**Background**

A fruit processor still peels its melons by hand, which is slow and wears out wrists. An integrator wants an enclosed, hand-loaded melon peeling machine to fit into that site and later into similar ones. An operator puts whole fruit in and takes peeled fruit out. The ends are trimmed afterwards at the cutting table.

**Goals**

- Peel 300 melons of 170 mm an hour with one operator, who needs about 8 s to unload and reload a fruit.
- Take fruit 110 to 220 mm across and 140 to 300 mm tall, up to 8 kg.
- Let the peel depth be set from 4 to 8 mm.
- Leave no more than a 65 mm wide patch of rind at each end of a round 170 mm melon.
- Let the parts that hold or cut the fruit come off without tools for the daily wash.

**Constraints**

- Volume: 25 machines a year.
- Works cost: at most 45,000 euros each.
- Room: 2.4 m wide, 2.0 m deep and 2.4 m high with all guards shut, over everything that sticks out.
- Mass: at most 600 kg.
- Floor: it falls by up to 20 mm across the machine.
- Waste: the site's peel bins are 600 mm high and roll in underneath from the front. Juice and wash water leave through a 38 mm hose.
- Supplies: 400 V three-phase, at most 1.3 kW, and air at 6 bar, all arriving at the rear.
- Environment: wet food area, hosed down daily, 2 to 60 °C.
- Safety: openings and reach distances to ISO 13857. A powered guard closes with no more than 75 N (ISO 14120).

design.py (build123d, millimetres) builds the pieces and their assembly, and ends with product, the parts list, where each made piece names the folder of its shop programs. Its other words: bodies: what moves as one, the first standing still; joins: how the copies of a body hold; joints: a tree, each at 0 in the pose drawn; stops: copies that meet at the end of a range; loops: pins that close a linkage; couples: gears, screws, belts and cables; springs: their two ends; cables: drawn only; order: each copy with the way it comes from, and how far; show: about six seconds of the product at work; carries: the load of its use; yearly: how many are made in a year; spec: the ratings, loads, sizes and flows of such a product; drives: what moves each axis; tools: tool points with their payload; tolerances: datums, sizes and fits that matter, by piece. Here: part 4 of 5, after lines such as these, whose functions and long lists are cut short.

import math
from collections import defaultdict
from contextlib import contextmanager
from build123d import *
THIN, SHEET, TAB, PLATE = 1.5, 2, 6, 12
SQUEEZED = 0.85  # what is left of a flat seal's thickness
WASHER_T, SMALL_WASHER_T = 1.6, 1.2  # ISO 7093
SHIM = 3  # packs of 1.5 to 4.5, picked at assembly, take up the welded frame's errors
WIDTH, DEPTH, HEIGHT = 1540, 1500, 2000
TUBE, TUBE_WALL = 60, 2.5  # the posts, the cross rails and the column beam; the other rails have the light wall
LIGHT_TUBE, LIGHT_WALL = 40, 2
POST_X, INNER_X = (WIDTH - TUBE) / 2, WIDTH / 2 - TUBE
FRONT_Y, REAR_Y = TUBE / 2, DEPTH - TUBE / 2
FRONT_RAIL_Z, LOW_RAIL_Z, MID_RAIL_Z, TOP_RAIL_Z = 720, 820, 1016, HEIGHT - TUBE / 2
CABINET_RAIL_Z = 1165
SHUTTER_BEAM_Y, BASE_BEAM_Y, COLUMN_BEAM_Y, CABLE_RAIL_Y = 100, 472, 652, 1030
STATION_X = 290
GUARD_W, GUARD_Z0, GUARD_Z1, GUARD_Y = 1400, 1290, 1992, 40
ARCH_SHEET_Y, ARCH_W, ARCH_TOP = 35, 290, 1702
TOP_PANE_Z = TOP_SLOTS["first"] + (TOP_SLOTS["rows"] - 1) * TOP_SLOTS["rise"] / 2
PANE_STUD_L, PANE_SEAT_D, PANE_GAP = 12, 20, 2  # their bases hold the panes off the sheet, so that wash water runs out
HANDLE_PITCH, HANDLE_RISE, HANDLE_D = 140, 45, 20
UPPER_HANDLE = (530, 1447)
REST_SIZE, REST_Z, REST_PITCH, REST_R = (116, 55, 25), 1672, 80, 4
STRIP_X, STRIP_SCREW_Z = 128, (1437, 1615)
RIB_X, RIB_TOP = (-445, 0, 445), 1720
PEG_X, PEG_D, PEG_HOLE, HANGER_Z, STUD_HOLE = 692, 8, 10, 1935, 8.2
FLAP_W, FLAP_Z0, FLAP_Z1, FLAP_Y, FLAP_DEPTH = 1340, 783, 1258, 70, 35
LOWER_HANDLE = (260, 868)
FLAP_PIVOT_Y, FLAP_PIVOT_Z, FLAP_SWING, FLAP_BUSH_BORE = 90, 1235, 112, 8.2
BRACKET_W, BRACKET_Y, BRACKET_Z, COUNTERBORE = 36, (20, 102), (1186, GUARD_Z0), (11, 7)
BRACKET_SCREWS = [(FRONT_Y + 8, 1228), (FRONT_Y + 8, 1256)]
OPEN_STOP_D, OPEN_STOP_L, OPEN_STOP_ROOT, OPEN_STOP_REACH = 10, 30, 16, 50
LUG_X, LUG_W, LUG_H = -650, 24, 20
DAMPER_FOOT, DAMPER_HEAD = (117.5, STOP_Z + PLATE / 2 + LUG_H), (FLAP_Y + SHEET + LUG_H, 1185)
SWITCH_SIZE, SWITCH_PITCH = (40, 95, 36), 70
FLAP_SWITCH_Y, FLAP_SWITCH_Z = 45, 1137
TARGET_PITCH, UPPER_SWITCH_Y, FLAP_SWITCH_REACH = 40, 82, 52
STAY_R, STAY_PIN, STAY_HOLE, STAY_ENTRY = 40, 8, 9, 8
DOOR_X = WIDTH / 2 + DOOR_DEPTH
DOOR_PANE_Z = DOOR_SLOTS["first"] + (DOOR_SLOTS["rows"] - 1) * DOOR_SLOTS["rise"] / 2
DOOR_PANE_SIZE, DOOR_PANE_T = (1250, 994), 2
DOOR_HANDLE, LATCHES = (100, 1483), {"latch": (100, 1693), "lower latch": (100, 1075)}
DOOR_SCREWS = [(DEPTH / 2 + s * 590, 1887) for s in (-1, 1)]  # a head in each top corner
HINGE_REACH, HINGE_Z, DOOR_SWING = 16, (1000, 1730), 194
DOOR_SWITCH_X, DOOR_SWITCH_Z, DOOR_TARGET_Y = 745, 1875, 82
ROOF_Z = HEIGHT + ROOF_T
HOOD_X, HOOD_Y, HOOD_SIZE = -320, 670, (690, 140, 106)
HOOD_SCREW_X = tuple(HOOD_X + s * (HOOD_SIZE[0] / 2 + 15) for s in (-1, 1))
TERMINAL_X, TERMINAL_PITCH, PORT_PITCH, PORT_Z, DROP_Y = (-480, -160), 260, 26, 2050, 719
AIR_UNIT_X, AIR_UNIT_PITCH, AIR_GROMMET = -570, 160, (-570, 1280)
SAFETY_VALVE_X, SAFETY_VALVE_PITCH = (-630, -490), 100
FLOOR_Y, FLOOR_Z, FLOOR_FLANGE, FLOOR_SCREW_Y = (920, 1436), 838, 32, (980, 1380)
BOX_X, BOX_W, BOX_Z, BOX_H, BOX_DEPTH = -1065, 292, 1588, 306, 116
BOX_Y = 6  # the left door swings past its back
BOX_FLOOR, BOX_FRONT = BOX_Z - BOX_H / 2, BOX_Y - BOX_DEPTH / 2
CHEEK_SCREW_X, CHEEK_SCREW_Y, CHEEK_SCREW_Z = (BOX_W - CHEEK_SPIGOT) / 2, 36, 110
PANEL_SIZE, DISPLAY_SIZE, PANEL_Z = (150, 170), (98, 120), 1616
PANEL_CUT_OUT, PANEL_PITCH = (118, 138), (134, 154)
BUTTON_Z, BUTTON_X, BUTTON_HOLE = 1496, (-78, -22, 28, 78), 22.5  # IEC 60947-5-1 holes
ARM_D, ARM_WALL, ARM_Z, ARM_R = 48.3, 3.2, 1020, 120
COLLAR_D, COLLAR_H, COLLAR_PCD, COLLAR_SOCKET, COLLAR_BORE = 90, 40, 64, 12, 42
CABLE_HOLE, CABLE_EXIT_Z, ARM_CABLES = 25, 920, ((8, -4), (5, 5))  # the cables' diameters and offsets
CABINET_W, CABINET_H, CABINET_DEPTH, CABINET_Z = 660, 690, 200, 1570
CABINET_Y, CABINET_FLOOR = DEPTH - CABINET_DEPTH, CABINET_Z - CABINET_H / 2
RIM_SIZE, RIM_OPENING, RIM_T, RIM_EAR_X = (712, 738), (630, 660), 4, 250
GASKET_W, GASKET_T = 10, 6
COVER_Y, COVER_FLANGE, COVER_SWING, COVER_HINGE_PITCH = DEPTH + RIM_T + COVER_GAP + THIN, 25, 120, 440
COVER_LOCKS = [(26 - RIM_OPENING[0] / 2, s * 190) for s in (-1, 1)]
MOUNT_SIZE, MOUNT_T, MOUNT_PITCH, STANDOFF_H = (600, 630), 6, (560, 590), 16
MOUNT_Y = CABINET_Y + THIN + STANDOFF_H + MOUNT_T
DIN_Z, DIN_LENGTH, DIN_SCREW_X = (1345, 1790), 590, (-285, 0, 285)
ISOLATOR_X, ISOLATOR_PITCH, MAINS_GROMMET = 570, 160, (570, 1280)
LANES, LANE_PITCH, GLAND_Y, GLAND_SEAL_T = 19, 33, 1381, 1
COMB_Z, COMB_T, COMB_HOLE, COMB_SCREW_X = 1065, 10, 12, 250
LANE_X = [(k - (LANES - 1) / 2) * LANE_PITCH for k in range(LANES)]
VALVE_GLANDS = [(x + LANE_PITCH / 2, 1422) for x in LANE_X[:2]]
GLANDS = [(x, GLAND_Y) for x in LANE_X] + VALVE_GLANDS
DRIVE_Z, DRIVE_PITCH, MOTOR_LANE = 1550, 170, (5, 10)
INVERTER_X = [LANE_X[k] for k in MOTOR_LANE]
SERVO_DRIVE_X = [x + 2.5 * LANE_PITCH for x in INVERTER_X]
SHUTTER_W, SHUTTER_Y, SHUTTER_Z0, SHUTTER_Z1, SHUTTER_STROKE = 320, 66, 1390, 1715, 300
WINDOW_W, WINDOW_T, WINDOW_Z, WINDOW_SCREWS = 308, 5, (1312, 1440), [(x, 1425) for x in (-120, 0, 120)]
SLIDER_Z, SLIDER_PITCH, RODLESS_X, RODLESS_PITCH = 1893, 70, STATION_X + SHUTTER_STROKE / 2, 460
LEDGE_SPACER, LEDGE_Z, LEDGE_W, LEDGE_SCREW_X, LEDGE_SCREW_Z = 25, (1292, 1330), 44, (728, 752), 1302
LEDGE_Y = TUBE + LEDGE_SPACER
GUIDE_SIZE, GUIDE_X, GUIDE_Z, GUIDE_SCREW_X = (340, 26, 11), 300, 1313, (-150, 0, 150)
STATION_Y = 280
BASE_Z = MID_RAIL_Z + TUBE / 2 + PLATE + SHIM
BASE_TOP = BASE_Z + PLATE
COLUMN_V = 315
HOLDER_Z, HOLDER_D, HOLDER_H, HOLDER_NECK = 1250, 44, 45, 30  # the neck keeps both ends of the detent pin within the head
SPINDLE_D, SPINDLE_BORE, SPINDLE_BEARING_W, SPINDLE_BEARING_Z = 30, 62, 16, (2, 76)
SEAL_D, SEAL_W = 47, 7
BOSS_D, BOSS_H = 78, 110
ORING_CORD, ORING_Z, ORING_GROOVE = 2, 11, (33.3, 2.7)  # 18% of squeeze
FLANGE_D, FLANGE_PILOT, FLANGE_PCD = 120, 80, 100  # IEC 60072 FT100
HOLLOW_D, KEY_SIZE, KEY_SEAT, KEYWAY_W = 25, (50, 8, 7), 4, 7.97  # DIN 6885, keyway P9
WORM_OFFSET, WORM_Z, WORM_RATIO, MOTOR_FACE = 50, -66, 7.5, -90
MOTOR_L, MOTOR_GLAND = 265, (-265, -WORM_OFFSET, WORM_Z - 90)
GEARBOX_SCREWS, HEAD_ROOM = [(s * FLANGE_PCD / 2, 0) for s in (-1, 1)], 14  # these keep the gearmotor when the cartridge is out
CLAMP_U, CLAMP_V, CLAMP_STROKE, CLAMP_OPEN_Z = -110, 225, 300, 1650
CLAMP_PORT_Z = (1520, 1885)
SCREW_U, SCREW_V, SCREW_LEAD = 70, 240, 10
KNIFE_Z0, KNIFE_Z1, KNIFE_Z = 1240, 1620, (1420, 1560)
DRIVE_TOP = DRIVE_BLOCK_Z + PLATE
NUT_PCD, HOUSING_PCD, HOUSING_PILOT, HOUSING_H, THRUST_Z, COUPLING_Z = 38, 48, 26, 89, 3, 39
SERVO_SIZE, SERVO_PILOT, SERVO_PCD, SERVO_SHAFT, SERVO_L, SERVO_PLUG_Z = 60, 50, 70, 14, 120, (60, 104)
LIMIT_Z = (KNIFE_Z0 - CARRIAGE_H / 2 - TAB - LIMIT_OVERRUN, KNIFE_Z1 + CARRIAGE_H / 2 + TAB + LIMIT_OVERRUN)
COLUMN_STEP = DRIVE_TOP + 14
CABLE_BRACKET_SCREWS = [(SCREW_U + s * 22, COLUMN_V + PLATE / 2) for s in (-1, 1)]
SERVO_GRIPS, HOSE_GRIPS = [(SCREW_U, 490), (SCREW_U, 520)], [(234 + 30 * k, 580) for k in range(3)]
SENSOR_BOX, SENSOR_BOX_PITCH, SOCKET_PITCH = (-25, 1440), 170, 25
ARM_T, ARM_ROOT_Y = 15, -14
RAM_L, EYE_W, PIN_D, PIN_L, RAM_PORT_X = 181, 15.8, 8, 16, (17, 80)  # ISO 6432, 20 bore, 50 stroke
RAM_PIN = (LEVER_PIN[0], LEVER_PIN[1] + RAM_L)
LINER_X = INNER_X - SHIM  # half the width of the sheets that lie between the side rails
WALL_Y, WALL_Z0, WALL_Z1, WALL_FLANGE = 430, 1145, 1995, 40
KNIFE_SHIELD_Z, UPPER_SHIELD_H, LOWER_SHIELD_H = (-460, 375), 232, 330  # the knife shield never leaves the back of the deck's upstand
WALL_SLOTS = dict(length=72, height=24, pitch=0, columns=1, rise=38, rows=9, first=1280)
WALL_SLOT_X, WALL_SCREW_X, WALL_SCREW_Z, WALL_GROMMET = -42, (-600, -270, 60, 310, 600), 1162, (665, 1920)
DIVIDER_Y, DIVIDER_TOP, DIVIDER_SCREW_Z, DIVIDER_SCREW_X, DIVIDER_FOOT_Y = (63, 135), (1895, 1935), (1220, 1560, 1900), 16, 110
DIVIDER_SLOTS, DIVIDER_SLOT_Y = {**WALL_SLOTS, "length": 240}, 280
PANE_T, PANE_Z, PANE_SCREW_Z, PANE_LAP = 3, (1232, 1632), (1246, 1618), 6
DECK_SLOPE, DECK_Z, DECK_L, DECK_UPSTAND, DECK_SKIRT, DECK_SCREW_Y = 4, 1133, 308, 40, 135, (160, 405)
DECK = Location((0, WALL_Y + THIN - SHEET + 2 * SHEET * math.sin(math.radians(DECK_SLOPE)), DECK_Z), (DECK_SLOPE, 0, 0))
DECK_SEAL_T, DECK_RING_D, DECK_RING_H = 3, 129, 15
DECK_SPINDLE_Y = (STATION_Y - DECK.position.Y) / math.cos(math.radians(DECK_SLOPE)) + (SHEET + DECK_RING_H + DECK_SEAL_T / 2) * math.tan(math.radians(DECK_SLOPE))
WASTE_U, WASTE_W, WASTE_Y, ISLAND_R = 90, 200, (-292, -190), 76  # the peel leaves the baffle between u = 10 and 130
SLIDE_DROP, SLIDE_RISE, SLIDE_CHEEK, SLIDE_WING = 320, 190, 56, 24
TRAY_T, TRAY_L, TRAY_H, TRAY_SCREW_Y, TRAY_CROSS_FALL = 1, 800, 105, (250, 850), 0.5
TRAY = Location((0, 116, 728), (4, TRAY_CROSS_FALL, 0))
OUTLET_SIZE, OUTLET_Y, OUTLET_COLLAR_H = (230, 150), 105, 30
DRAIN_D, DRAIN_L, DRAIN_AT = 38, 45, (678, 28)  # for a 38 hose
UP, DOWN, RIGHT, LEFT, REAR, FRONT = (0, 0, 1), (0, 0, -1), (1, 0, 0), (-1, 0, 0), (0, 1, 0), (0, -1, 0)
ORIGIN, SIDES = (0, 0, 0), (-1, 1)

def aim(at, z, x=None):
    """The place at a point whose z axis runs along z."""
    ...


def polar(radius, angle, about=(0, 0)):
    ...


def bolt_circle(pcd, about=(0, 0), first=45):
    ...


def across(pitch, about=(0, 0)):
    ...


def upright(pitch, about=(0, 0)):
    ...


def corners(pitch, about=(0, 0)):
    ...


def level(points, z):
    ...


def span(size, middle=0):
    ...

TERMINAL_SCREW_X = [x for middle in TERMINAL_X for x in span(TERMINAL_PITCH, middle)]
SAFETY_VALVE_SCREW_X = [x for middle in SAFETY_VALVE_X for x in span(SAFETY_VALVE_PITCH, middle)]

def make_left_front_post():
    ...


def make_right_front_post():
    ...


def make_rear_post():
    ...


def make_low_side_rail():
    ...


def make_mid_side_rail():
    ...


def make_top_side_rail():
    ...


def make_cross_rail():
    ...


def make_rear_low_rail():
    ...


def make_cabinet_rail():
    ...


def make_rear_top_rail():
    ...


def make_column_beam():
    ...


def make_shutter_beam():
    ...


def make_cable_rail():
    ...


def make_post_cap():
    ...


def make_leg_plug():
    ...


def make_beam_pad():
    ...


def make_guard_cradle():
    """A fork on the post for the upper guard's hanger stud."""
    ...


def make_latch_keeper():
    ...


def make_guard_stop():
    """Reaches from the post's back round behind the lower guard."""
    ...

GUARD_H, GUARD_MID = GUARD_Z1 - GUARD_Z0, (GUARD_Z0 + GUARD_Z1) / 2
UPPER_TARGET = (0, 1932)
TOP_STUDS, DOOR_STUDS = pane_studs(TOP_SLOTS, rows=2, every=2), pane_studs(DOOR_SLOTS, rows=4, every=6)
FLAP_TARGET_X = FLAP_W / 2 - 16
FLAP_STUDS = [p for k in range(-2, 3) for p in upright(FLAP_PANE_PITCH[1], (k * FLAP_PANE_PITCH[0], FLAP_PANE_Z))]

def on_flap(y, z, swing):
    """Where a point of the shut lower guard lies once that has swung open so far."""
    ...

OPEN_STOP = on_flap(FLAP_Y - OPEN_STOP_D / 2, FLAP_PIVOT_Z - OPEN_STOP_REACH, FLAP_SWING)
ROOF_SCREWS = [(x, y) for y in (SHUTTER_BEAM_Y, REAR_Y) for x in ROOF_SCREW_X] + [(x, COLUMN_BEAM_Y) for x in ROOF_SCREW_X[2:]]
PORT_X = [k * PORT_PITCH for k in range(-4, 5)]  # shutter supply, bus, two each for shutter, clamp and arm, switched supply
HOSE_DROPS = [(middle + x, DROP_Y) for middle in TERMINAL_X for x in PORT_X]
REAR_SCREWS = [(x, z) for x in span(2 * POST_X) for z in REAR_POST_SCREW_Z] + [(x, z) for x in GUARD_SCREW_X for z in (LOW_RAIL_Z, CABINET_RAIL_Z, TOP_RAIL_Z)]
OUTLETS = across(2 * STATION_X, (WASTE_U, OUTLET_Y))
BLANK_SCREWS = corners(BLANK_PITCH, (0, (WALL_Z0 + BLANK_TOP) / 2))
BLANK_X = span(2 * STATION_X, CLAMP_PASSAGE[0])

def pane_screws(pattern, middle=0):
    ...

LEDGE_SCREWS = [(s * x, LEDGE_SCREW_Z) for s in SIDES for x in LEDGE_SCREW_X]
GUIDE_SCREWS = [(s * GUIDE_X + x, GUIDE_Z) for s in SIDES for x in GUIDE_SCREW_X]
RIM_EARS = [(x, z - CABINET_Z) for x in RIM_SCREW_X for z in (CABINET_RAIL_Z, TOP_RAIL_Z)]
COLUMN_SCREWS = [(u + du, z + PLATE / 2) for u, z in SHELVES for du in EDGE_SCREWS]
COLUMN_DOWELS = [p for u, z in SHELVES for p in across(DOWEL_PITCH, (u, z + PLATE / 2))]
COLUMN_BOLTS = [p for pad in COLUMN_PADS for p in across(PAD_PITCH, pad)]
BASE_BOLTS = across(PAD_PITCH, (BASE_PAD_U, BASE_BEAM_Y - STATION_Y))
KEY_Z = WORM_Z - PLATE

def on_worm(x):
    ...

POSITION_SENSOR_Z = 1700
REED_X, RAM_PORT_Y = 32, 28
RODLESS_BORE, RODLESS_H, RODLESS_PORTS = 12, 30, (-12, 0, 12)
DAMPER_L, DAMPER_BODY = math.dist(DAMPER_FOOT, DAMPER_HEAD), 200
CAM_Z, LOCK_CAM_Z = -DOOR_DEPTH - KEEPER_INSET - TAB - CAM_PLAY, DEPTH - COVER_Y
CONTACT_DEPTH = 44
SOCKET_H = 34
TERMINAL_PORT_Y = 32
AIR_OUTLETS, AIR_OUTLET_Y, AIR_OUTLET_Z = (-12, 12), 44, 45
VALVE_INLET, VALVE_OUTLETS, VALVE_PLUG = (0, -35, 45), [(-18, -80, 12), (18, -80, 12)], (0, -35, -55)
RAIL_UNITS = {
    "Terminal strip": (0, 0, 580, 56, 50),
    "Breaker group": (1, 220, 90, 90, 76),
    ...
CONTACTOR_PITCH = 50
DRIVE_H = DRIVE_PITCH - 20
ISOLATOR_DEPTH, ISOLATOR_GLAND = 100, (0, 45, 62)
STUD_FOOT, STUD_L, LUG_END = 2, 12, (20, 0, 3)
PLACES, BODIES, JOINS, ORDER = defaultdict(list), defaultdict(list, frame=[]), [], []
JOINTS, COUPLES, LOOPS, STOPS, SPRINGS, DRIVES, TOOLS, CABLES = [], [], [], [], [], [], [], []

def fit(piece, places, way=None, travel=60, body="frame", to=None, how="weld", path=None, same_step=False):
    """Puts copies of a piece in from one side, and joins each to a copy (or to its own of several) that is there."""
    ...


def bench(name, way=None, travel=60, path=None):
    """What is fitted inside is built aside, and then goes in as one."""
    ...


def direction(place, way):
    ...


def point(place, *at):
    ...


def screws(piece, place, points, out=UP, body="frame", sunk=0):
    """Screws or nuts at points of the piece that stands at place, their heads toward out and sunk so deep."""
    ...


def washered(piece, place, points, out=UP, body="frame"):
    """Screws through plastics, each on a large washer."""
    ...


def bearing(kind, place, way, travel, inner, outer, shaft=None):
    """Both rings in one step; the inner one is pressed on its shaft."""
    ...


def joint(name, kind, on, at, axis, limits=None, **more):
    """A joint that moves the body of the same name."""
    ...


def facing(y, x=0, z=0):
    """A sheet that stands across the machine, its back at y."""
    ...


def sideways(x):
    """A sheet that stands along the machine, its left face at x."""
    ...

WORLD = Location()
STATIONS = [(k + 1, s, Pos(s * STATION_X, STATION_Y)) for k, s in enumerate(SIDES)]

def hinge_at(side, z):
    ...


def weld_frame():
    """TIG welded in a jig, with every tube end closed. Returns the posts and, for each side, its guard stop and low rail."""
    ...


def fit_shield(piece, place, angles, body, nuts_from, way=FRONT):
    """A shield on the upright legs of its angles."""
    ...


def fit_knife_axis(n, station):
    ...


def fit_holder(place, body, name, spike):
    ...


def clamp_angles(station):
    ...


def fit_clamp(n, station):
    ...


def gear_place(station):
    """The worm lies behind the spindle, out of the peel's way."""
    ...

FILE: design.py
def fit_spindle(n, station):
    body, rotor_body = f"spindle {n}", f"motor rotor {n}"
    at, gear = station * Pos(0, 0, BASE_TOP), gear_place(station)
    fit("Gearbox case", gear, DOWN, 120)
    wheel = fit("Worm wheel", station * Pos(0, 0, BASE_Z), body=body, same_step=True)
    motor = fit("Spindle motor stator", gear, same_step=True) + fit("Spindle motor rotor", gear, body=rotor_body, same_step=True)
    screws("Cap screw M8x25", at, level(GEARBOX_SCREWS, 0))
    with bench(f"spindle cartridge {n}", path=[[0, 0, 125], [0, -400, 0]]):
        shaft = fit("Spindle shaft", at, body=body)
        rings = [bearing("Spindle", at * Pos(0, 0, z), way, 140, body, "frame", shaft)[0] for z, way in zip(SPINDLE_BEARING_Z, (DOWN, UP))]
        housing = fit("Spindle housing", at, UP, 180)
        JOINS.extend([ring, *housing, "press"] for ring in rings)
        fit("Circlip 62", at * Pos(0, 0, SPINDLE_BEARING_Z[0] - 2), DOWN, 120)
        for z in (BOSS_H - 2 * SEAL_W, BOSS_H - SEAL_W):
            fit("Lip seal", at * Pos(0, 0, z), UP, 75, to=housing, how="press")
        fit("Parallel key", at * aim((HOLLOW_D / 2 - KEY_SEAT, 0, KEY_Z), RIGHT, UP), RIGHT, 60, body, shaft, "press")
    fit("Hex bolt M8x35", [at * Pos(p) for p in level(bolt_circle(FLANGE_PCD), PLATE)], path=[[0, 0, 195], [0, -400, 0]])
    joint(body, "hinge", "frame", point(at, 0, 0, BOSS_H / 2), DOWN)
    joint(rotor_body, "hinge", "frame", point(gear, *on_worm(MOTOR_FACE)[0]), LEFT)
    COUPLES.append({"follows": rotor_body, "drive": body, "ratio": WORM_RATIO, "between": motor[1:] + wheel, "unit": True})
    DRIVES.append({"joint": body, "by": motor, "rated": 15, "peak": 24, "speed": 1120, "brake": True})  # 2.5 N m x 7.5 x 0.85, 187 rpm; it stops in 0.15 s


def fit_station(n, station):
    column = station * facing(COLUMN_V + PLATE)
    screws("Shim pack M8", column, level(COLUMN_BOLTS, -SHIM))  # picked so that the column lies plumb and unstrained
    fit("Column", column, FRONT)
    screws("Hex bolt with thread lock M8x25", column, level(COLUMN_BOLTS, PLATE))
    screws("Shim pack M8", station, level(BASE_BOLTS, BASE_Z - SHIM))
    with bench(f"knife axis {n}", FRONT, 720):
        fit_knife_axis(n, station)
    with bench(f"clamp axis {n}", path=[[0, 0, 8], [0, -620, 0]]):
        fit_clamp(n, station)
    screws("Hex bolt M6x25", column, level(COLUMN_SCREWS, 0), DOWN)
    fit("Column dowel", [column * Pos(p) for p in COLUMN_DOWELS], REAR, 100, to=[f"Column-{n}"], how="press")  # reamed through once the slides run free
    screws("Hex bolt with thread lock M8x25", station, level(BASE_BOLTS, BASE_TOP))
    screws("Limit sensor", column, [(SCREW_U, z, 0) for z in LIMIT_Z], DOWN)
    screws("Thin nut M12", column, [(SCREW_U, z, 0) for z in LIMIT_Z], DOWN, sunk=10)
    fit("Cable bracket", station * Pos(0, 0, COLUMN_STEP), UP, 20)
    screws("Button screw M6x16", station, level(CABLE_BRACKET_SCREWS, COLUMN_STEP + TAB))
    screws("Cable gland", station, level(SERVO_GRIPS + HOSE_GRIPS, COLUMN_STEP + TAB))
    fit("Sensor box", column * aim((*SENSOR_BOX, 0), DOWN), REAR)
    screws("Cap screw M5x16", column, level(upright(SENSOR_BOX_PITCH, SENSOR_BOX), -7), DOWN)
    fit_shield("Upper clamp shield", station, clamp_angles(station)[1:], f"clamp {n}", (0, 0, UPPER_SHIELD_H))
    fit_spindle(n, station)


def bolt_between_rails(places, z, t, shims_from, bolts_from):
    """Bolts a sheet's side flanges to the rails, each over a shim pack that is slipped into the gap."""
    for s in SIDES:
        inward = (-s, 0, 0)
        fit("Shim pack M6", [aim((s * INNER_X, y, z), inward) for y in places], shims_from, 45)
        fit("Hex bolt M6x20", [aim((s * (LINER_X - t), y, z), inward) for y in places], path=[[-s * 40, 0, 0], [0, 0, 90 * bolts_from[2]], [s * 140, 0, 0]])


def bolt_pane(place, points, sheet, pane, body="frame"):
    """Screws through a sheet that lies on z = 0 and the clear pane under it, with large washers and nuts on the plastic."""
    screws("Button screw M6x16", place, level(points, sheet), body=body)
    washered("Nut M6", place, level(points, -pane), DOWN, body)


def fit_deck():
    with bench("deck", path=[[0, 0, 120], [0, -460, 0]]):
        deck = fit("Deck", DECK)
        for x in span(2 * STATION_X):
            fit("Deck ring", DECK * Pos(x, DECK_SPINDLE_Y, SHEET), UP, to=deck)
            fit("Waste slide", DECK * aim((x + WASTE_U, WASTE_Y[0], 0), REAR, LEFT), direction(DECK, DOWN), SLIDE_RISE + 40, to=deck)
    bolt_between_rails(DECK_SCREW_Y, MID_RAIL_Z, SHEET, DOWN, DOWN)
    for n, side, station in STATIONS:
        body, seal = f"spindle {n}", DECK * Pos(side * STATION_X, DECK_SPINDLE_Y, SHEET + DECK_RING_H)
        fit("Deck seal", seal, UP, 120, to=[f"Spindle housing-{n}"], how="press")  # stretched on by hand
        with bench(f"slinger {n}", UP, 65):
            cap = fit("Slinger cap", station * Pos(0, 0, BASE_TOP + BOSS_H), body=body)
            ring = fit("O-ring", station * Pos(0, 0, BASE_TOP + BOSS_H + ORING_Z), UP, 15, body, cap, "press")  # squeezed in its groove
        JOINS.append([*ring, f"Spindle shaft-{n}", "press"])
        holder = station * Pos(0, 0, HOLDER_Z - HOLDER_H)
        seat = fit_holder(holder, body, f"lower holder {n}", "Spike")
        TOOLS.append({"on": seat[0], "at": point(holder, 0, 0, HOLDER_H), "payload_kg": 8})


def fit_walls():
    wall, divider = facing(WALL_Y + THIN), sideways(-THIN / 2)
    with bench("splash wall", UP, 880):
        fit("Splash wall", wall)
        fit("Wall pane", wall * Pos(WALL_SLOT_X, 0, -PANE_T), REAR)
        bolt_pane(wall, pane_screws(WALL_SLOTS, WALL_SLOT_X), THIN, PANE_T)
    bolt_between_rails([WALL_Y + WALL_FLANGE / 2], TOP_RAIL_Z, THIN, UP, UP)
    for x in BLANK_X:
        blank = wall * Pos(x, 0, THIN)
        fit("Passage blank", blank, FRONT)
        fit("Hex bolt M6x12", [blank * aim(p, DOWN) for p in level(BLANK_SCREWS, -THIN)], path=[[0, 25, 0], [-200, 0, 0], [0, 300, 0]])
        screws("Nut M6", blank, level(BLANK_SCREWS, THIN))
    with bench("divider", FRONT, 450):
        fit("Divider", divider)
        fit("Divider pane", divider * Pos(DIVIDER_SLOT_Y, 0, THIN), RIGHT)
        bolt_pane(divider * aim((DIVIDER_SLOT_Y, 0, THIN), DOWN, LEFT), pane_screws(DIVIDER_SLOTS), THIN, PANE_T)
    for points, front, back in (([(x, WALL_SCREW_Z) for x in WALL_SCREW_X], THIN, -SHEET), ([(DIVIDER_SCREW_X, z) for z in DIVIDER_SCREW_Z], 2 * THIN, 0)):
        screws("Hex bolt M6x12", wall, level(points, front))
        fit("Nut M6", [wall * aim(p, DOWN) for p in level(points, back)], REAR, 12)
    fit("Grommet", [wall * Pos(s * WALL_GROMMET[0], WALL_GROMMET[1]) for s in SIDES], FRONT, 20, to=["Splash wall-1"], how="snap")


def fit_floor():
    with bench("drip tray", DOWN, 200):
        pan = fit("Drip tray", TRAY)
        fit("Drain spigot", TRAY * aim(DRAIN_AT, DOWN), DOWN, to=pan)
        for x, y in OUTLETS:
            halves = [fit("Outlet collar", TRAY * aim((x + s * (OUTLET_SIZE[0] / 2 + THIN), y, TRAY_T), (-s, 0, 0), (0, -s, 0)), UP, to=pan)[0] for s in SIDES]
            JOINS.append([*halves, "weld"])
    bolt_between_rails(TRAY_SCREW_Y, LOW_RAIL_Z, TRAY_T, DOWN, UP)
    fit("Floor guard", Pos(0, 0, FLOOR_Z), DOWN, 100)
    bolt_between_rails(FLOOR_SCREW_Y, LOW_RAIL_Z, TRAY_T, DOWN, DOWN)


def fit_shutter_rest():
    rest = facing(LEDGE_Y + SHEET)
    with bench("shutter rest", RIGHT, WIDTH + 20):
        fit("Shutter rest", rest)
        fit("Shutter guide", [rest * Pos(x, GUIDE_Z, SHEET) for x in span(2 * GUIDE_X)], FRONT)
        screws("Button screw M4x12", rest, level(GUIDE_SCREWS, 0), DOWN)
    fit("Rest spacer", [rest * Pos(p) for p in level(LEDGE_SCREWS, SHEET)], DOWN, 25)
    for s in SIDES:
        fit("Hex bolt M6x40", [rest * aim((s * x, LEDGE_SCREW_Z), DOWN) for x in LEDGE_SCREW_X], path=[[0, 45, 0], [s * 120, 0, 0]])
    screws("Hex bolt M6x12", WORLD, [(DIVIDER_SCREW_X, DIVIDER_FOOT_Y, LEDGE_Z[1] + THIN)])
    screws("Nut M6", WORLD, [(DIVIDER_SCREW_X, DIVIDER_FOOT_Y, LEDGE_Z[1] - SHEET)], DOWN)


def fit_shutter(n, side):
    body, is_open = f"shutter {n}", side < 0
    x, under = side * (STATION_X + SHUTTER_STROKE * is_open), Pos(0, SHUTTER_BEAM_Y, HEIGHT - TUBE)
    ram = fit("Shutter cylinder", under * Pos(side * RODLESS_X, 0), DOWN) + fit("Shutter slider", under * Pos(x, 0), body=body, same_step=True)
    screws("Cap screw M6x45", under, level(across(RODLESS_PITCH, (side * RODLESS_X, 0)), -RODLESS_H), DOWN)
    leaf = facing(SHUTTER_Y + SHEET, x)
    with bench(f"shutter leaf {n}", path=[[-side * 60, 0, 0], [0, -120, 0]]):
        fit("Shutter", leaf, body=body)
        fit("Shutter window", leaf * Pos(0, 0, -WINDOW_T), REAR, body=body)
        bolt_pane(leaf, WINDOW_SCREWS, SHEET, WINDOW_T, body)
    screws("Button screw M6x16", leaf, level(across(SLIDER_PITCH, (0, SLIDER_Z)), SHEET), body=body)
    joint(body, "slide", "frame", point(under, x, 0, -RODLESS_H / 2), (-side, 0, 0), [0, SHUTTER_STROKE] if is_open else [-SHUTTER_STROKE, 0])
    DRIVES.append({"joint": body, "by": ram, "rated": 45, "peak": 68, "speed": 400})  # at 4 bar and the full 6; ISO 14120 allows a closing guard 75 N


def fit_roof():
    roof = fit("Roof", Pos(0, 0, HEIGHT), UP)
    screws("Hex bolt M6x16", WORLD, level(ROOF_SCREWS, ROOF_Z))
    fit("Hose grommet", [Pos(p) for p in level(HOSE_DROPS, HEIGHT)], UP, 20, to=roof, how="snap")
    fit("Valve terminal", [Pos(x, COLUMN_BEAM_Y, ROOF_Z) for x in TERMINAL_X], UP)
    screws("Hex bolt M6x20", WORLD, [(x, COLUMN_BEAM_Y, ROOF_Z + 6) for x in TERMINAL_SCREW_X])
    fit("Top cover", Pos(HOOD_X, HOOD_Y, ROOF_Z + HOOD_SIZE[2] - THIN), UP, 110)
    screws("Hex bolt M6x16", WORLD, [(x, COLUMN_BEAM_Y, ROOF_Z + THIN) for x in HOOD_SCREW_X])


def fit_control(place, base, top, wall):
    """A 22 mm control: its head from outside, its contact block from inside."""
    fit(base, place, direction(place, UP), 20)
    fit(top, place, same_step=True)
    fit("Contact block", place * aim((0, 0, -wall), DOWN), direction(place, DOWN), 20)


EARTH_POINTS = {"frame": aim((400, DEPTH - TUBE, TOP_RAIL_Z), FRONT, DOWN), "outside": aim((CABINET_W / 2, 1400, 1850), RIGHT, DOWN),
                "inside": aim((CABINET_W / 2 - THIN, 1440, 1700), LEFT, DOWN), "cover": aim((270, COVER_Y - THIN, 1700), FRONT, DOWN)}


def earth_stud(where, on, body="frame"):
    fit("Earth stud", EARTH_POINTS[where], direction(EARTH_POINTS[where], UP), 20, body, on)


def earth_lead(where, body="frame"):
    screws("Ring terminal", EARTH_POINTS[where], [(0, 0, STUD_FOOT)], body=body)
    screws("Nut M6", EARTH_POINTS[where], [(0, 0, STUD_FOOT + 1)], body=body)


def fit_latch(pieces, place, wall, cam_z, door, body):
    """A quarter-turn latch: housing and spindle from outside; nut, cam and its screw from inside."""
    inward = direction(place, DOWN)
    lock = fit(pieces[0], place, direction(place, UP), body=door) + fit(pieces[1], place, body=body, same_step=True)
    fit("Thin nut M16", place * aim((0, 0, -wall), DOWN), inward, 45, door)
    fit(pieces[2], place * Pos(0, 0, cam_z - 4), inward, 20, body)
    fit("Large washer M5", place * aim((0, 0, cam_z - 4), DOWN), inward, 20, body)
    screws("Button screw M5x16", place, [(0, 0, cam_z - 4 - SMALL_WASHER_T)], DOWN, body)
    return lock


COVER_HINGES = [(CABINET_W / 2 + HINGE_REACH, DEPTH + RIM_T + HINGE_REACH, z) for z in span(COVER_HINGE_PITCH, CABINET_Z)]


def fit_cabinet_door():
    body, locks = "cabinet door", {f"cabinet lock {k + 1}": aim((x, COVER_Y, CABINET_Z + z), REAR, LEFT) for k, (x, z) in enumerate(COVER_LOCKS)}
    joint(body, "hinge", "frame", COVER_HINGES[0], DOWN, [0, COVER_SWING], after=dict.fromkeys(locks, 90), lifts_off=True, holds_by="hand")
    with bench("cover", path=[[0, 0, 30], [7.5, 0, 0], [0, 60, 0]]):
        cover = fit("Cabinet cover", facing(COVER_Y, z=CABINET_Z), body=body)
        earth_stud("cover", cover, body)
        sockets = fit("Stop hinge socket half", [aim(p, UP, LEFT) for p in COVER_HINGES], RIGHT, body=body, to=cover)
        earth_lead("cover", body)
        for name, place in locks.items():
            joint(name, "hinge", body, place.position, REAR, [0, 90], holds_by=fit_latch(("Lock housing", "Lock insert", "Lock cam"), place, THIN, LOCK_CAM_Z, body, name))
    STOPS.extend([{"joint": body, "at": 0, "between": [*cover, "Cabinet gasket-1"]}, {"joint": body, "at": COVER_SWING, "between": [sockets[0], "Stop hinge pin half-1"]}])


def on_plate(x, z):
    return aim((x, MOUNT_Y, z), REAR, LEFT)


def safety_valve_place(n):
    return Pos(SAFETY_VALVE_X[n - 1], DEPTH - TUBE, CABINET_RAIL_Z)

def fit_rear():
    fit("Safety valve", [safety_valve_place(n) for n, _, _ in STATIONS], FRONT)
    screws("Hex bolt M6x20", WORLD, [(x, DEPTH - TUBE - 6, CABINET_RAIL_Z) for x in SAFETY_VALVE_SCREW_X], FRONT)
    earth_lead("frame")
    place = facing(DEPTH + THIN)
    guard = fit("Rear guard", place, REAR, 100)
    screws("Hex bolt M6x16", place, level(REAR_SCREWS, 0), DOWN)
    fit("Grommet", [place * Pos(*p) for p in (AIR_GROMMET, MAINS_GROMMET)], REAR, 20, to=guard, how="snap")
    with bench("cabinet", REAR, 220):
        tub = fit("Cabinet tub", facing(CABINET_Y + THIN, z=CABINET_Z))
        ends = fit("Cabinet floor", Pos(0, 0, CABINET_FLOOR), DOWN, to=tub) + fit("Cabinet top", Pos(0, 0, CABINET_FLOOR + CABINET_H - THIN), UP, to=tub)
        rim = fit("Cabinet rim", facing(DEPTH + RIM_T, z=CABINET_Z), REAR, to=tub)
        JOINS.extend([*rim, end, "weld"] for end in ends)
        fit("Stop hinge pin half", [aim(p, UP, FRONT) for p in COVER_HINGES], REAR, to=rim)
        earth_stud("outside", tub)
        earth_stud("inside", tub)
        studs = corners(MOUNT_PITCH, (0, CABINET_Z))
        fit("Weld boss", [aim((x, CABINET_Y + THIN, z), REAR) for x, z in studs], REAR, 220, to=tub)
        screws("Gland seal", WORLD, level(GLANDS, CABINET_FLOOR), DOWN)
        screws("Cable gland", WORLD, level(GLANDS, CABINET_FLOOR - SQUEEZED * GLAND_SEAL_T), DOWN)
        screws("Thin nut M16", WORLD, level(GLANDS, CABINET_FLOOR + THIN))
        with bench("switchgear", REAR, 200):
            fit("Mounting plate", facing(MOUNT_Y, z=CABINET_Z))
            rails = fit("DIN rail", [on_plate(0, z) for z in DIN_Z], REAR)
            screws("Button screw with locking patch M4x8", WORLD, [(x, MOUNT_Y + 1, z) for x in DIN_SCREW_X for z in DIN_Z], REAR)
            fit("Inverter", [on_plate(x, DRIVE_Z) for x in INVERTER_X], REAR)
            fit("Servo drive", [on_plate(x, DRIVE_Z) for x in SERVO_DRIVE_X], REAR)
            screws("Button screw M4x12", WORLD, [(x, MOUNT_Y + 5, z) for x in INVERTER_X + SERVO_DRIVE_X for z in span(DRIVE_PITCH, DRIVE_Z)], REAR)
            for piece, (rail, x, *_) in RAIL_UNITS.items():
                places = (x, x - CONTACTOR_PITCH) if piece == "Contactor" else (x,)
                fit(piece, [on_plate(at, DIN_Z[rail]) for at in places], REAR, 160, to=[rails[rail]], how="snap")
        screws("Button screw M6x16", WORLD, [(x, MOUNT_Y, z) for x, z in studs], REAR)
        earth_lead("outside")
        earth_lead("inside")
    screws("Hex bolt M6x20", facing(DEPTH + RIM_T, z=CABINET_Z), level(RIM_EARS, 0), DOWN)
    fit("Cabinet gasket", facing(DEPTH + RIM_T + GASKET_T, z=CABINET_Z), REAR, to=rim, how="glue")
    fit_cabinet_door()
    unit = Pos(AIR_UNIT_X, DEPTH + THIN, CABINET_RAIL_Z)
    fit("Air unit", unit, REAR)
    screws("Hex bolt M6x20", unit, [(x, 6, 0) for x in span(AIR_UNIT_PITCH)], REAR)
    unit = Pos(ISOLATOR_X, DEPTH + THIN, CABINET_RAIL_Z)
    fit("Mains inlet and isolator", unit, REAR)
    fit("Isolator knob", unit, body="isolator", same_step=True)
    screws("Hex bolt M6x20", unit, [(x, 6, 0) for x in span(ISOLATOR_PITCH)], REAR)
    joint("isolator", "hinge", "frame", point(unit, 0, ISOLATOR_DEPTH, 0), FRONT, [0, 90], holds_by=["Mains inlet and isolator-1", "Isolator knob-1"])


def fit_operator_box():  # its seams are filled with food-grade silicone, which is not drawn
    middle = Pos(BOX_X, BOX_Y, BOX_Z)
    fit("Box shell", facing(BOX_FRONT + SHEET, BOX_X, BOX_Z), UP)
    screws("Hex bolt M8x12", middle, level(bolt_circle(COLLAR_PCD, (0, FRONT_Y - BOX_Y)), SHEET - BOX_H / 2))
    panel = facing(BOX_FRONT, BOX_X, PANEL_Z)
    fit("Touch panel", panel, FRONT)
    fit("Display", panel, to=["Touch panel-1"], how="glue", same_step=True)  # it comes bonded into the bought panel
    screws("Button screw M4x10", panel, level(corners(PANEL_PITCH), -SHEET), DOWN)
    heads = (("Stop collar", "Emergency stop button"), ("Reset bezel", "Reset button"), ("Start bezel", "Start button"), ("Selector bezel", "Selector knob"))
    for x, head in zip(BUTTON_X, heads):
        fit_control(facing(BOX_FRONT, BOX_X + x, BUTTON_Z) * Rot(0, 0, 45), *head, SHEET)
    fit_control(middle * Pos(0, 0, BOX_H / 2), "Beacon base", "Beacon lens", SHEET)
    for s in SIDES:
        fit("Box cheek", middle * aim((s * BOX_W / 2, 0, 0), (-s, 0, 0), (0, 0, s)), (s, 0, 0), 25)
    for s in SIDES:
        screws("Button screw M5x16", middle, level(corners((2 * CHEEK_SCREW_X, 2 * CHEEK_SCREW_Y)), s * BOX_H / 2), (0, 0, s))
    back = facing(BOX_FRONT + BOX_DEPTH, BOX_X, BOX_Z)
    fit("Box back", back, REAR)
    screws("Button screw M5x16", back, level(corners((2 * CHEEK_SCREW_X, 2 * CHEEK_SCREW_Z)), 0), DOWN)


def fit_switch(piece, place, way=None):
    fit(piece, place, way or direction(place, UP), 110)
    screws("Cap screw M5x25", place, level(upright(SWITCH_PITCH), 11), sunk=SWITCH_SIZE[2] - 11)


def fit_handle(place, body):
    fit("Handle", place, direction(place, UP), body=body)
    screws("Hex bolt M6x12", place, level(across(HANDLE_PITCH), -SHEET), DOWN, body)


def fit_magnet(place, body):
    fit("Coded magnet", place, direction(place, UP), body=body)
    screws("Button screw M4x10", place, level(upright(TARGET_PITCH), -SHEET), DOWN, body)


def fit_pane(piece, place, studs, t, guard, body):
    """A clear pane behind a slotted guard. The studs are spot welded with a flat electrode on the front, which leaves it unmarked;
    their nuts are only run up to the washers, so that the pane can slide."""
    fit("Pane stud", [place * Pos(*p) for p in studs], direction(place, UP), body=body, to=guard)
    fit(piece, place * Pos(0, 0, PANE_GAP), direction(place, UP), body=body)
    washered("Self-locking nut M6", place, level(studs, PANE_GAP + t), body=body)


def fit_lower_guard(stops):
    body, sheet = "lower guard", facing(FLAP_Y + SHEET)
    for side, piece in zip(SIDES, ("Left corner bracket", "Right corner bracket")):
        inward = (-side, 0, 0)
        bracket = fit(piece, sideways(side * INNER_X), FRONT, 110)
        screws("Cap screw M6x45", WORLD, [(side * (INNER_X - BRACKET_W + COUNTERBORE[1]), y, z) for y, z in BRACKET_SCREWS], inward, sunk=COUNTERBORE[1])
        fit("Guard peg", Pos(side * PEG_X, GUARD_Y, GUARD_Z0), UP, 20, to=bracket, how="press")
        fit("Open stop pin", aim((side * (INNER_X - BRACKET_W + OPEN_STOP_ROOT), *OPEN_STOP), inward), inward, 20, to=bracket, how="press")
        fit_switch("Left flap switch" if side < 0 else "Right flap switch", aim((side * INNER_X, FLAP_SWITCH_Y, FLAP_SWITCH_Z), inward, (0, -side, 0)), FRONT)
    with bench("flap", FRONT, 120):
        guard = fit("Lower guard", sheet, body=body)
        fit("Damper lug", aim((LUG_X - PLATE, *DAMPER_HEAD), RIGHT, DOWN), REAR, body=body, to=guard)
        stay = aim((FLAP_W / 2 - SHEET, FLAP_PIVOT_Y, FLAP_PIVOT_Z - STAY_R), LEFT)
        plunger = fit("Stay plunger body", stay, LEFT, 20, body, guard) + fit("Stay plunger pin", stay, body="guard stay", same_step=True)
        fit("Weld stud", [sheet * aim(p, DOWN) for p in FLAP_STUDS], REAR, body=body, to=guard)  # by capacitor discharge, which leaves the front unmarked
        fit("Flap pane", sheet * Pos(0, 0, -WINDOW_T), REAR, body=body)
        washered("Self-locking nut M6", sheet, level(FLAP_STUDS, -WINDOW_T), DOWN, body)
        for s in SIDES:
            fit("Flap bush", aim((s * FLAP_W / 2, FLAP_PIVOT_Y, FLAP_PIVOT_Z), (-s, 0, 0)), (s, 0, 0), 20, body)
            fit_handle(sheet * Pos(s * LOWER_HANDLE[0], LOWER_HANDLE[1], SHEET), body)
            fit_magnet(sheet * aim((s * FLAP_TARGET_X, FLAP_SWITCH_Z, 0), DOWN), body)
    for s in SIDES:
        fit("Shoulder screw 8x16", aim((s * (INNER_X - BRACKET_W), FLAP_PIVOT_Y, FLAP_PIVOT_Z), (-s, 0, 0)), path=[[-s * 35, 0, 0], [0, 50, 0], [s * 200, 0, 0]])
    fit("Shoulder screw 8x16", aim((LUG_X, *DAMPER_HEAD), RIGHT), body=body, path=[[35, 0, 0], [0, 50, 0], [-220, 0, 0]])
    joint(body, "hinge", "frame", (0, FLAP_PIVOT_Y, FLAP_PIVOT_Z), LEFT, [0, FLAP_SWING], holds_by="hand")  # its weight keeps it shut, the stay open
    joint("guard stay", "slide", body, point(stay, 0, 0, 12), RIGHT, [0, STAY_ENTRY], after={body: FLAP_SWING}, holds_by=plunger)
    STOPS.extend({"joint": body, "at": at, "between": [*guard, other]} for at, other in ((0, stops[0]), (FLAP_SWING, "Open stop pin-1")))


def fit_damper():
    """It runs out freely as the lower guard is raised, and lets it down slowly."""
    def reach(swing):
        return Vector(0, *on_flap(*DAMPER_HEAD, swing)) - Vector(0, *DAMPER_FOOT)

    place = aim((LUG_X + PIN_L / 2, *DAMPER_FOOT), RIGHT, reach(0))
    fit("Damper barrel", place, FRONT, 150, "damper barrel")
    fit("Damper rod", place, body="damper rod", same_step=True)
    screws("Shoulder screw 8x16", WORLD, [(LUG_X, *DAMPER_FOOT)], RIGHT, sunk=10)
    lean = max(reach(0).get_angle(reach(swing)) for swing in range(1, FLAP_SWING))
    joint("damper barrel", "hinge", "frame", place.position, RIGHT, [0, round(lean, 1)])
    joint("damper rod", "slide", "damper barrel", point(place, DAMPER_BODY, 0), direction(place, RIGHT), [0, round(reach(FLAP_SWING).length - DAMPER_L, 1)])
    LOOPS.append({"between": ["damper rod", "lower guard"], "at": point(place, DAMPER_L, 0), "axis": RIGHT})


def fit_upper_guard():
    body, sheet = "upper guard", facing(ARCH_SHEET_Y + SHEET)
    with bench("arch guard", path=[[0, 0, 25], [0, -150, 0]]):
        sill = fit("Guard sill", Pos(0, GUARD_Y, GUARD_Z0 + LIGHT_TUBE / 2), body=body)
        stiles = fit("Guard stile", [aim((s * (GUARD_W - LIGHT_TUBE) / 2, GUARD_Y, GUARD_MID), (-s, 0, 0), UP) for s in SIDES], FRONT, body=body, to=sill)
        top = fit("Guard top rail", aim((0, GUARD_Y, GUARD_Z1 - LIGHT_TUBE / 2), DOWN), UP, body=body)
        arches = fit("Arch sheet", sheet, FRONT, body=body)
        JOINS.extend([[*top, stile, "weld"] for stile in stiles] + [[*arches, tube, "weld"] for tube in sill + stiles + top])
        for s, stile in zip(SIDES, stiles):
            fit("Hanger stud", aim((s * GUARD_W / 2, GUARD_Y, HANGER_Z), (s, 0, 0)), (s, 0, 0), body=body, to=[stile])
        fit("Closing rib", [aim((x, ARCH_SHEET_Y + SHEET, 0), LEFT, UP) for x in RIB_X], REAR, body=body, to=arches)
        fit_pane("Top pane", sheet * aim((0, TOP_PANE_Z, 0), DOWN, LEFT), TOP_STUDS, PANE_T, arches, body)
        fit("Rest block", sheet * Pos(0, REST_Z, SHEET), FRONT, body=body)
        screws("Button screw M5x16", sheet, level(across(REST_PITCH, (0, REST_Z)), 0), DOWN, body)
        for s in SIDES:
            fit_handle(sheet * Pos(s * UPPER_HANDLE[0], UPPER_HANDLE[1], SHEET), body)
            fit("Closing strip", sheet * aim((s * STRIP_X, 0, 0), DOWN, REAR), REAR, body=body)
            screws("Button screw M5x16", sheet, [(s * STRIP_X, z, SHEET) for z in STRIP_SCREW_Z], body=body)
        fit_magnet(sheet * aim((*UPPER_TARGET, 0), DOWN, REAR), body)
    joint(body, "slide", "frame", (0, GUARD_Y, GUARD_MID), UP, [0, 740], comes_out=True, lifts_off=True)  # it is lifted 25 and then taken forward


def fit_door(side, rail, post):
    hand, out = "left" if side < 0 else "right", (side, 0, 0)
    body, latches = f"{hand} door", {f"{hand} {name}": aim((side * DOOR_X, *at), out, FRONT) for name, at in LATCHES.items()}
    joint(body, "hinge", "frame", hinge_at(side, HINGE_Z[0]), (0, 0, side), [0, DOOR_SWING], after=dict.fromkeys(latches, 90), lifts_off=True, holds_by="hand")
    with bench(f"{hand} side guard", path=[[0, 0, 40], [side * 60, 0, 0]]):
        door = fit(f"{hand.title()} door", sideways(side * DOOR_X - SHEET * (side > 0)), body=body)
        fit("Hinge socket half", [aim(hinge_at(side, z), UP, FRONT) for z in HINGE_Z], REAR, body=body, to=door)
        fit_pane("Door pane", aim((side * (DOOR_X - SHEET), DEPTH / 2, DOOR_PANE_Z), (-side, 0, 0)), DOOR_STUDS, DOOR_PANE_T, door, body)
        fit_handle(aim((side * DOOR_X, *DOOR_HANDLE), out, UP), body)
        fit_magnet(aim((side * (DOOR_X - SHEET), DOOR_TARGET_Y, DOOR_SWITCH_Z), (-side, 0, 0)), body)
        screws("Button screw M6x16", WORLD, [(side * DOOR_X, *p) for p in DOOR_SCREWS], out, body)
        screws("Nut M6", WORLD, [(side * (DOOR_X - SHEET), *p) for p in DOOR_SCREWS], (-side, 0, 0), body)
        for name, place in latches.items():
            joint(name, "hinge", body, place.position, LEFT, [0, 90], holds_by=fit_latch(("Latch housing", "Latch knob", "Latch cam"), place, SHEET, CAM_Z, body, name))
    STOPS.extend({"joint": body, "at": at, "between": [*door, other]} for at, other in ((0, rail), (DOOR_SWING, post)))


def assemble():
    posts, stops, rails = weld_frame()
    for side in SIDES:
        fit_switch("Guard switch", aim((side * DOOR_SWITCH_X, TUBE, DOOR_SWITCH_Z), REAR, LEFT))
    for n, _, station in STATIONS:
        fit_station(n, station)
    fit_deck()
    fit_walls()
    fit_floor()
    fit_shutter_rest()
    for n, side, _ in STATIONS:
        fit_shutter(n, side)
    fit_switch("Guard switch", aim((0, UPPER_SWITCH_Y, HEIGHT - TUBE), DOWN, FRONT), FRONT)
    fit_damper()
    fit_lower_guard(stops)
    fit_roof()
    fit_rear()
    for side, rail, post in zip(SIDES, rails, posts[2:]):
        fit_door(side, rail, post)
    fit_operator_box()
    fit_upper_guard()


# ================================================================ Cables and hoses

POWER, SERVO, ENCODER, SIGNAL, SAFETY, AIR = "black rubber", "orange rubber", "green rubber", "grey rubber", "yellow rubber", "#2a6fd6 plastic"
EARTH = "#9acd32 rubber"
BEND = 4  # bend radius, in diameters
# Each cable is drawn as one sheath with all its cores, and without the ties that hold it to the rails


def lay(d, finish, *spots, moving=(None, 0)):
    """A cable along straight runs with rounded corners; moving is a body and how many of the first spots ride on it."""
    spots = [Vector(p) for p in spots]
    ways = [(b - a).normalized() for a, b in zip(spots, spots[1:])]
    through = []
    for k, spot in enumerate(spots):
        before, after = ways[max(k - 1, 0)], ways[min(k, len(ways) - 1)]
        reach = BEND * d * math.tan(math.radians(before.get_angle(after)) / 2)
        ends = [(spot - before * reach, before), (spot + after * reach, after)] if reach > 1 else [(spot, after)]
        through += [[moving[0] if k < moving[1] else "frame", [round(v, 1) for v in at], [round(v, 3) for v in way]] for at, way in ends]
    CABLES.append({"d": d, "finish": finish, "through": through})


STRIP_Z0, STRIP_Z1 = span(RAIL_UNITS["Terminal strip"][3], DIN_Z[0])


def to_strip(x, y):
    """From a gland up to the terminal strip."""
    terminal = (0.95 * x, MOUNT_Y + 34)
    return [(x, y, STRIP_Z0 - 65), (*terminal, STRIP_Z0 - 16), (*terminal, STRIP_Z0)]


def lane(k, to_drive=False):
    """Through the comb, round a drip loop and up through a gland: to the terminal strip, or unbroken to the drive above."""
    x = LANE_X[k]
    inside = [(x, GLAND_Y, DRIVE_Z - DRIVE_H / 2)] if to_drive else to_strip(x, GLAND_Y)
    return [(x, CABLE_RAIL_Y - 80, COMB_Z), (x, GLAND_Y, COMB_Z), *inside]


def wire_station(n, side, station):
    x, back = side * STATION_X, STATION_Y + COLUMN_V + PLATE
    motor_lane, trunk_lane, power_lane, encoder_lane, bus_lane = range(MOTOR_LANE[n - 1], MOTOR_LANE[n - 1] + 5)
    gland = point(gear_place(station), *MOTOR_GLAND)
    lay(10, POWER, gland, (*gland[:2], 850), (gland[0], 760, 850), *lane(motor_lane, to_drive=True))
    for d, finish, plug, grip, low, k in zip((8, 6), (SERVO, ENCODER), SERVO_PLUG_Z, SERVO_GRIPS, (1090, 1115), (power_lane, encoder_lane)):
        y, z = STATION_Y + grip[1], DRIVE_TOP + HOUSING_H + plug
        lay(d, finish, (x + SCREW_U, STATION_Y + SCREW_V + SERVO_SIZE, z), (x + SCREW_U, y, z), (x + SCREW_U, y, low), *lane(k, to_drive=True))

    def socket(k, y):
        """Into one of the sensor box's sockets, counted from below."""
        z = SENSOR_BOX[1] + (k - 2.5) * SOCKET_PITCH
        return [(x + SENSOR_BOX[0], y, z), (x + SENSOR_BOX[0], back + SOCKET_H, z)]

    def valve(k, z):
        """Up through the roof to a port of this station's valve terminal."""
        at = TERMINAL_X[n - 1] + PORT_X[k]
        return [(at, DROP_Y, z), (at, DROP_Y, PORT_Z), (at, COLUMN_BEAM_Y + TERMINAL_PORT_Y, PORT_Z)]

    lay(6, SIGNAL, *socket(0, 700)[::-1], (x + SENSOR_BOX[0], 700, 1090), *lane(trunk_lane))
    for k, z, y in zip((1, 5), LIMIT_Z, (720, 670)):
        lay(4, SIGNAL, (x + SCREW_U, back + 32, z), (x + SCREW_U, y, z), *socket(k, y))
    clamp = (x + CLAMP_U, STATION_Y + CLAMP_V + 50)
    lay(4, SIGNAL, (*clamp, POSITION_SENSOR_Z), (clamp[0], 685, POSITION_SENSOR_Z), *socket(4, 685))
    lay(8, AIR, (*clamp, CLAMP_PORT_Z[0]), (clamp[0], DROP_Y, CLAMP_PORT_Z[0]), *valve(5, 1760))
    lay(8, AIR, (*clamp, CLAMP_PORT_Z[1]), (clamp[0], 660, CLAMP_PORT_Z[1]), *valve(4, CLAMP_PORT_Z[1]))

    # Hoses and switch lead of the arm cylinder hang in a loop that takes up the carriage's travel.
    z = KNIFE_Z[n - 1] + (ARM_T + PIN_L) / 2
    for k, (d, finish, along) in enumerate(((6, AIR, RAM_PORT_X[0]), (5, SIGNAL, REED_X), (6, AIR, RAM_PORT_X[1]))):
        port, out, y = x + RAM_PIN[0] + RAM_PORT_Y, x + HOSE_GRIPS[k][0], STATION_Y + RAM_PIN[1] - along
        sag, fixed, top = (z + KNIFE_Z0) / 2 - 130, STATION_Y + HOSE_GRIPS[k][1], (1800, 1780, 1820)[k]
        end = [(x + SENSOR_BOX[0], 830, top), *socket(2, 830)] if finish == SIGNAL else valve(6 + k // 2, top)
        lay(d, finish, (port, y, z), (out, y, z), (out, 760, z), (out, 760, sag), (out, fixed, sag), (out, fixed, top), *end, moving=(f"arm cylinder {n}", 3))

    z = HEIGHT - TUBE - RODLESS_H / 2
    ports = [(side * (RODLESS_X + RODLESS_PITCH / 2 + dx), SHUTTER_BEAM_Y + 32, z) for dx in RODLESS_PORTS]
    for k in (0, 1):
        lay(6, AIR, ports[k], (ports[k][0], 640 + 15 * k, z), *valve(2 + k, z - 14 * k))
    lay(5, SAFETY, ports[2], (ports[2][0], 740, z), *socket(3, 740))

    # The shutter's air is taken off ahead of the station's safety valve, that of clamp and arm behind it.
    safety, outlet, z = safety_valve_place(n), (AIR_UNIT_X + AIR_OUTLETS[n - 1], DEPTH + THIN + AIR_OUTLET_Y), AIR_GROMMET[1]
    inlet, plug = point(safety, *VALVE_INLET), point(safety, *VALVE_PLUG)
    lay(8, AIR, (*outlet, CABINET_RAIL_Z + AIR_OUTLET_Z), (*outlet, z), (outlet[0], REAR_Y, z), (*inlet[:2], z), inlet)
    for port, k in zip(VALVE_OUTLETS, (0, 8)):
        start = point(safety, *port)
        lay(8, AIR, start, (start[0], 1250, start[2]), *valve(k, 1850))
    low = COMB_Z - 12 * (2 - n)
    lay(6, SAFETY, plug, (*plug[:2], low), (*VALVE_GLANDS[2 - n], low), *to_strip(*VALVE_GLANDS[2 - n]))
    bus = valve(1, 1870)[::-1]
    lay(6, SIGNAL, *bus, (bus[0][0], 905, 1870), (bus[0][0], 905, 1180), *lane(bus_lane))


def wire_frame():
    back, stop = BOX_FRONT + SHEET + CONTACT_DEPTH, BOX_X + BUTTON_X[0]
    for (d, offset), finish, k in zip(ARM_CABLES, (SIGNAL, SAFETY), (2, 3)):  # the panel and the stop button have a cable each, down the arm and the post
        x, y = offset - POST_X, FRONT_Y + offset
        start = [(BOX_X, BOX_FRONT + 40, PANEL_Z - 30), (BOX_X, y, PANEL_Z - 30)] if finish == SIGNAL else [(stop, back, BUTTON_Z), (stop, y, BUTTON_Z), (BOX_X, y, BUTTON_Z)]
        bend = [(u, y, z) for u, z in (polar(ARM_R, a, (BOX_X + ARM_R, ARM_Z + ARM_R)) for a in (180, 202, 225, 248, 270))]
        lay(d, finish, *start, *bend, (x, y, ARM_Z), (x, y, CABLE_EXIT_Z), (x, 800 - 3 * offset, CABLE_EXIT_Z), *lane(k))
    for x in BUTTON_X[1:]:
        socket = (BOX_X + 0.6 * x, PANEL_Z - 50)
        lay(3, SIGNAL, (BOX_X + x, back, BUTTON_Z), (BOX_X + x, back + 16, BUTTON_Z), (socket[0], back + 16, socket[1]), (socket[0], BOX_FRONT + 40, socket[1]))
    lay(3, SIGNAL, (BOX_X, BOX_Y, BOX_Z + BOX_H / 2 - SHEET - CONTACT_DEPTH), (BOX_X, BOX_Y, PANEL_Z + 30), (BOX_X, BOX_FRONT + 40, PANEL_Z + 30))

    plug, rise = SWITCH_SIZE[1] / 2 + 20, SWITCH_SIZE[2] / 2
    for side, door_lane, flap_lane in zip(SIDES, (1, 17), (4, 15)):
        x, wall, high, low = side * DOOR_SWITCH_X, (side * (INNER_X + 4), WALL_Y + WALL_FLANGE / 2), HEIGHT - TUBE - 3, MID_RAIL_Z + TUBE / 2 + 3
        lay(5, SAFETY, (x, TUBE + rise, DOOR_SWITCH_Z - plug), (x, TUBE + rise, 1775), (x, 130, 1775), (x, 130, high), (*wall, high), (*wall, low), (x, 880, low), *lane(door_lane))
        x, low = side * (INNER_X - rise), LOW_RAIL_Z + 80
        lay(5, SAFETY, (x, FLAP_SWITCH_Y, FLAP_SWITCH_Z - plug), (x, FLAP_SWITCH_Y, low), (x, 750, low), *lane(flap_lane))
    x, z = WALL_GROMMET[0], HEIGHT - TUBE - rise
    lay(5, SAFETY, (plug, UPPER_SWITCH_Y, z), (130, UPPER_SWITCH_Y, z), (130, 170, z - 14), (x, 170, z - 14), (x, 860, z - 14), (x, 860, 1110), *lane(16))
    x, y = AIR_UNIT_X + 46, DEPTH + THIN + AIR_OUTLET_Y
    z = AIR_GROMMET[1] + 12
    lay(5, SIGNAL, (x, y, CABINET_RAIL_Z + 30), (x, y, z - 40), (AIR_UNIT_X, y, z), (AIR_UNIT_X, 900, z), *lane(0))


def wire_cabinet():
    def terminal(unit, end, dx=0):
        rail, x, _, high, _ = RAIL_UNITS[unit]
        return (x + dx, DIN_Z[rail] + end * high / 2)

    def link(d, finish, depth, start, end, z):
        """From one terminal to another, by way of a level run at height z."""
        level_run = [(start[0], z), (end[0], z)] if start[0] != end[0] else []
        lay(d, finish, *[(x, MOUNT_Y + depth, height) for x, height in (start, *level_run, end)])

    above = DRIVE_Z + DRIVE_H / 2
    x, y, z = Vector(ISOLATOR_X, DEPTH + THIN, CABINET_RAIL_Z) + Vector(ISOLATOR_GLAND)
    feed, earth = terminal("Breaker group", -1, 20), terminal("Breaker group", -1, 38)
    lay(10, POWER, (x, y, z), (x, y, MAINS_GROMMET[1]), (x, 900, MAINS_GROMMET[1]), *lane(LANES - 1, to_drive=True),
        (feed[0], MOUNT_Y + 45, above), (feed[0], MOUNT_Y + 45, feed[1]))
    lug = {where: point(place * Pos(0, 0, STUD_FOOT), *LUG_END) for where, place in EARTH_POINTS.items()}
    for start, end, low, body in (((earth[0], MOUNT_Y + 58, earth[1]), lug["inside"], 1640, "frame"), (lug["cover"], lug["inside"], 1400, "cabinet door"),
                                  (lug["outside"], lug["frame"], 1790, "frame")):
        lay(4, EARTH, start, (*start[:2], low), (*end[:2], low), end, moving=(body, 1))

    # 400 V: breakers, both contactors and the terminal strip, where neutral and earth join the phases
    link(8, POWER, 40, terminal("Breaker group", 1, -10), terminal("Contactor", 1), 1872)
    link(8, POWER, 60, terminal("Contactor", -1, 18), terminal("Contactor", -1, -CONTACTOR_PITCH), 1712)
    link(8, POWER, 34, terminal("Contactor", -1, -15 - CONTACTOR_PITCH), (190, STRIP_Z1), 1705)
    link(7, POWER, 34, terminal("Breaker group", -1), (terminal("Breaker group", -1)[0], STRIP_Z1), 0)
    link(7, POWER, 55, terminal("Breaker group", 1, 20), terminal("Power supply", 1, 15), 1888)
    # 24 V and signals
    link(5, SIGNAL, 40, terminal("Power supply", 1, -15), terminal("Safety controller", 1), 1880)
    link(5, SIGNAL, 55, terminal("Power supply", 1, -15), terminal("PLC", 1), 1880)
    link(7, SIGNAL, 24, terminal("Power supply", -1), (175, STRIP_Z1), 1692)
    link(8, SIGNAL, 25, terminal("PLC", -1, -50), (terminal("PLC", -1, -50)[0], STRIP_Z1), 0)
    link(8, SAFETY, 14, terminal("Safety controller", -1, -10), (160, STRIP_Z1), 1670)
    for k in (0, 1):
        link(3, SAFETY, 9 + 6 * k, terminal("Safety controller", -1, 10), terminal("Contactor", -1, 12 - k * CONTACTOR_PITCH), 1705)
    # Each drive: mains and 24 V from the strip below it, safe torque off and the bus from above
    for k, x in enumerate(INVERTER_X + SERVO_DRIVE_X):
        for d, finish, dx in ((9, POWER, -12), (6, SIGNAL, 12)):
            lay(d, finish, (x + dx, MOUNT_Y + 34, STRIP_Z1), (x + dx, MOUNT_Y + 43, DRIVE_Z - DRIVE_H / 2))
        link(4, SAFETY, 76 + 6 * k, (SERVO_DRIVE_X[0] - 18, terminal("Safety controller", -1)[1]), (x - 18, above), 1685)
        link(4, ENCODER, 46 + 6 * k, terminal("PLC", -1, -60 + 20 * k), (x + 18, above), 1660)


assemble()
for row in STATIONS:
    wire_station(*row)
wire_frame()
wire_cabinet()


def copies(piece, shape):
    return [place * shape for place in PLACES[piece]]


if __name__ == "__main__":
    assembly = Compound(children=[
        *copies("Left front post", make_left_front_post()),  # Left front post
        *copies("Low side rail", make_low_side_rail()),  # Low side rail
        *copies("Mid side rail", make_mid_side_rail()),  # Mid side rail
        *copies("Top side rail", make_top_side_rail()),  # Top side rail
        *copies("Cross rail", make_cross_rail()),  # Cross rail
        *copies("Right front post", make_right_front_post()),  # Right front post
        *copies("Rear post", make_rear_post()),  # Rear post
        *copies("Column beam", make_column_beam()),  # Column beam
        *copies("Shutter beam", make_shutter_beam()),  # Shutter beam
        *copies("Cable rail", make_cable_rail()),  # Cable rail
        *copies("Rear low rail", make_rear_low_rail()),  # Rear low rail
        *copies("Cabinet rail", make_cabinet_rail()),  # Cabinet rail
        *copies("Rear top rail", make_rear_top_rail()),  # Rear top rail
        *copies("Beam pad", make_beam_pad()),  # Beam pad
        *copies("Post cap", make_post_cap()),  # Post cap
        *copies("Leg plug", make_leg_plug()),  # Leg plug
        *copies("Guard cradle", make_guard_cradle()),  # Guard cradle
        *copies("Latch keeper", make_latch_keeper()),  # Latch keeper

        *copies("Guard stop", make_guard_stop()),  # Guard stop
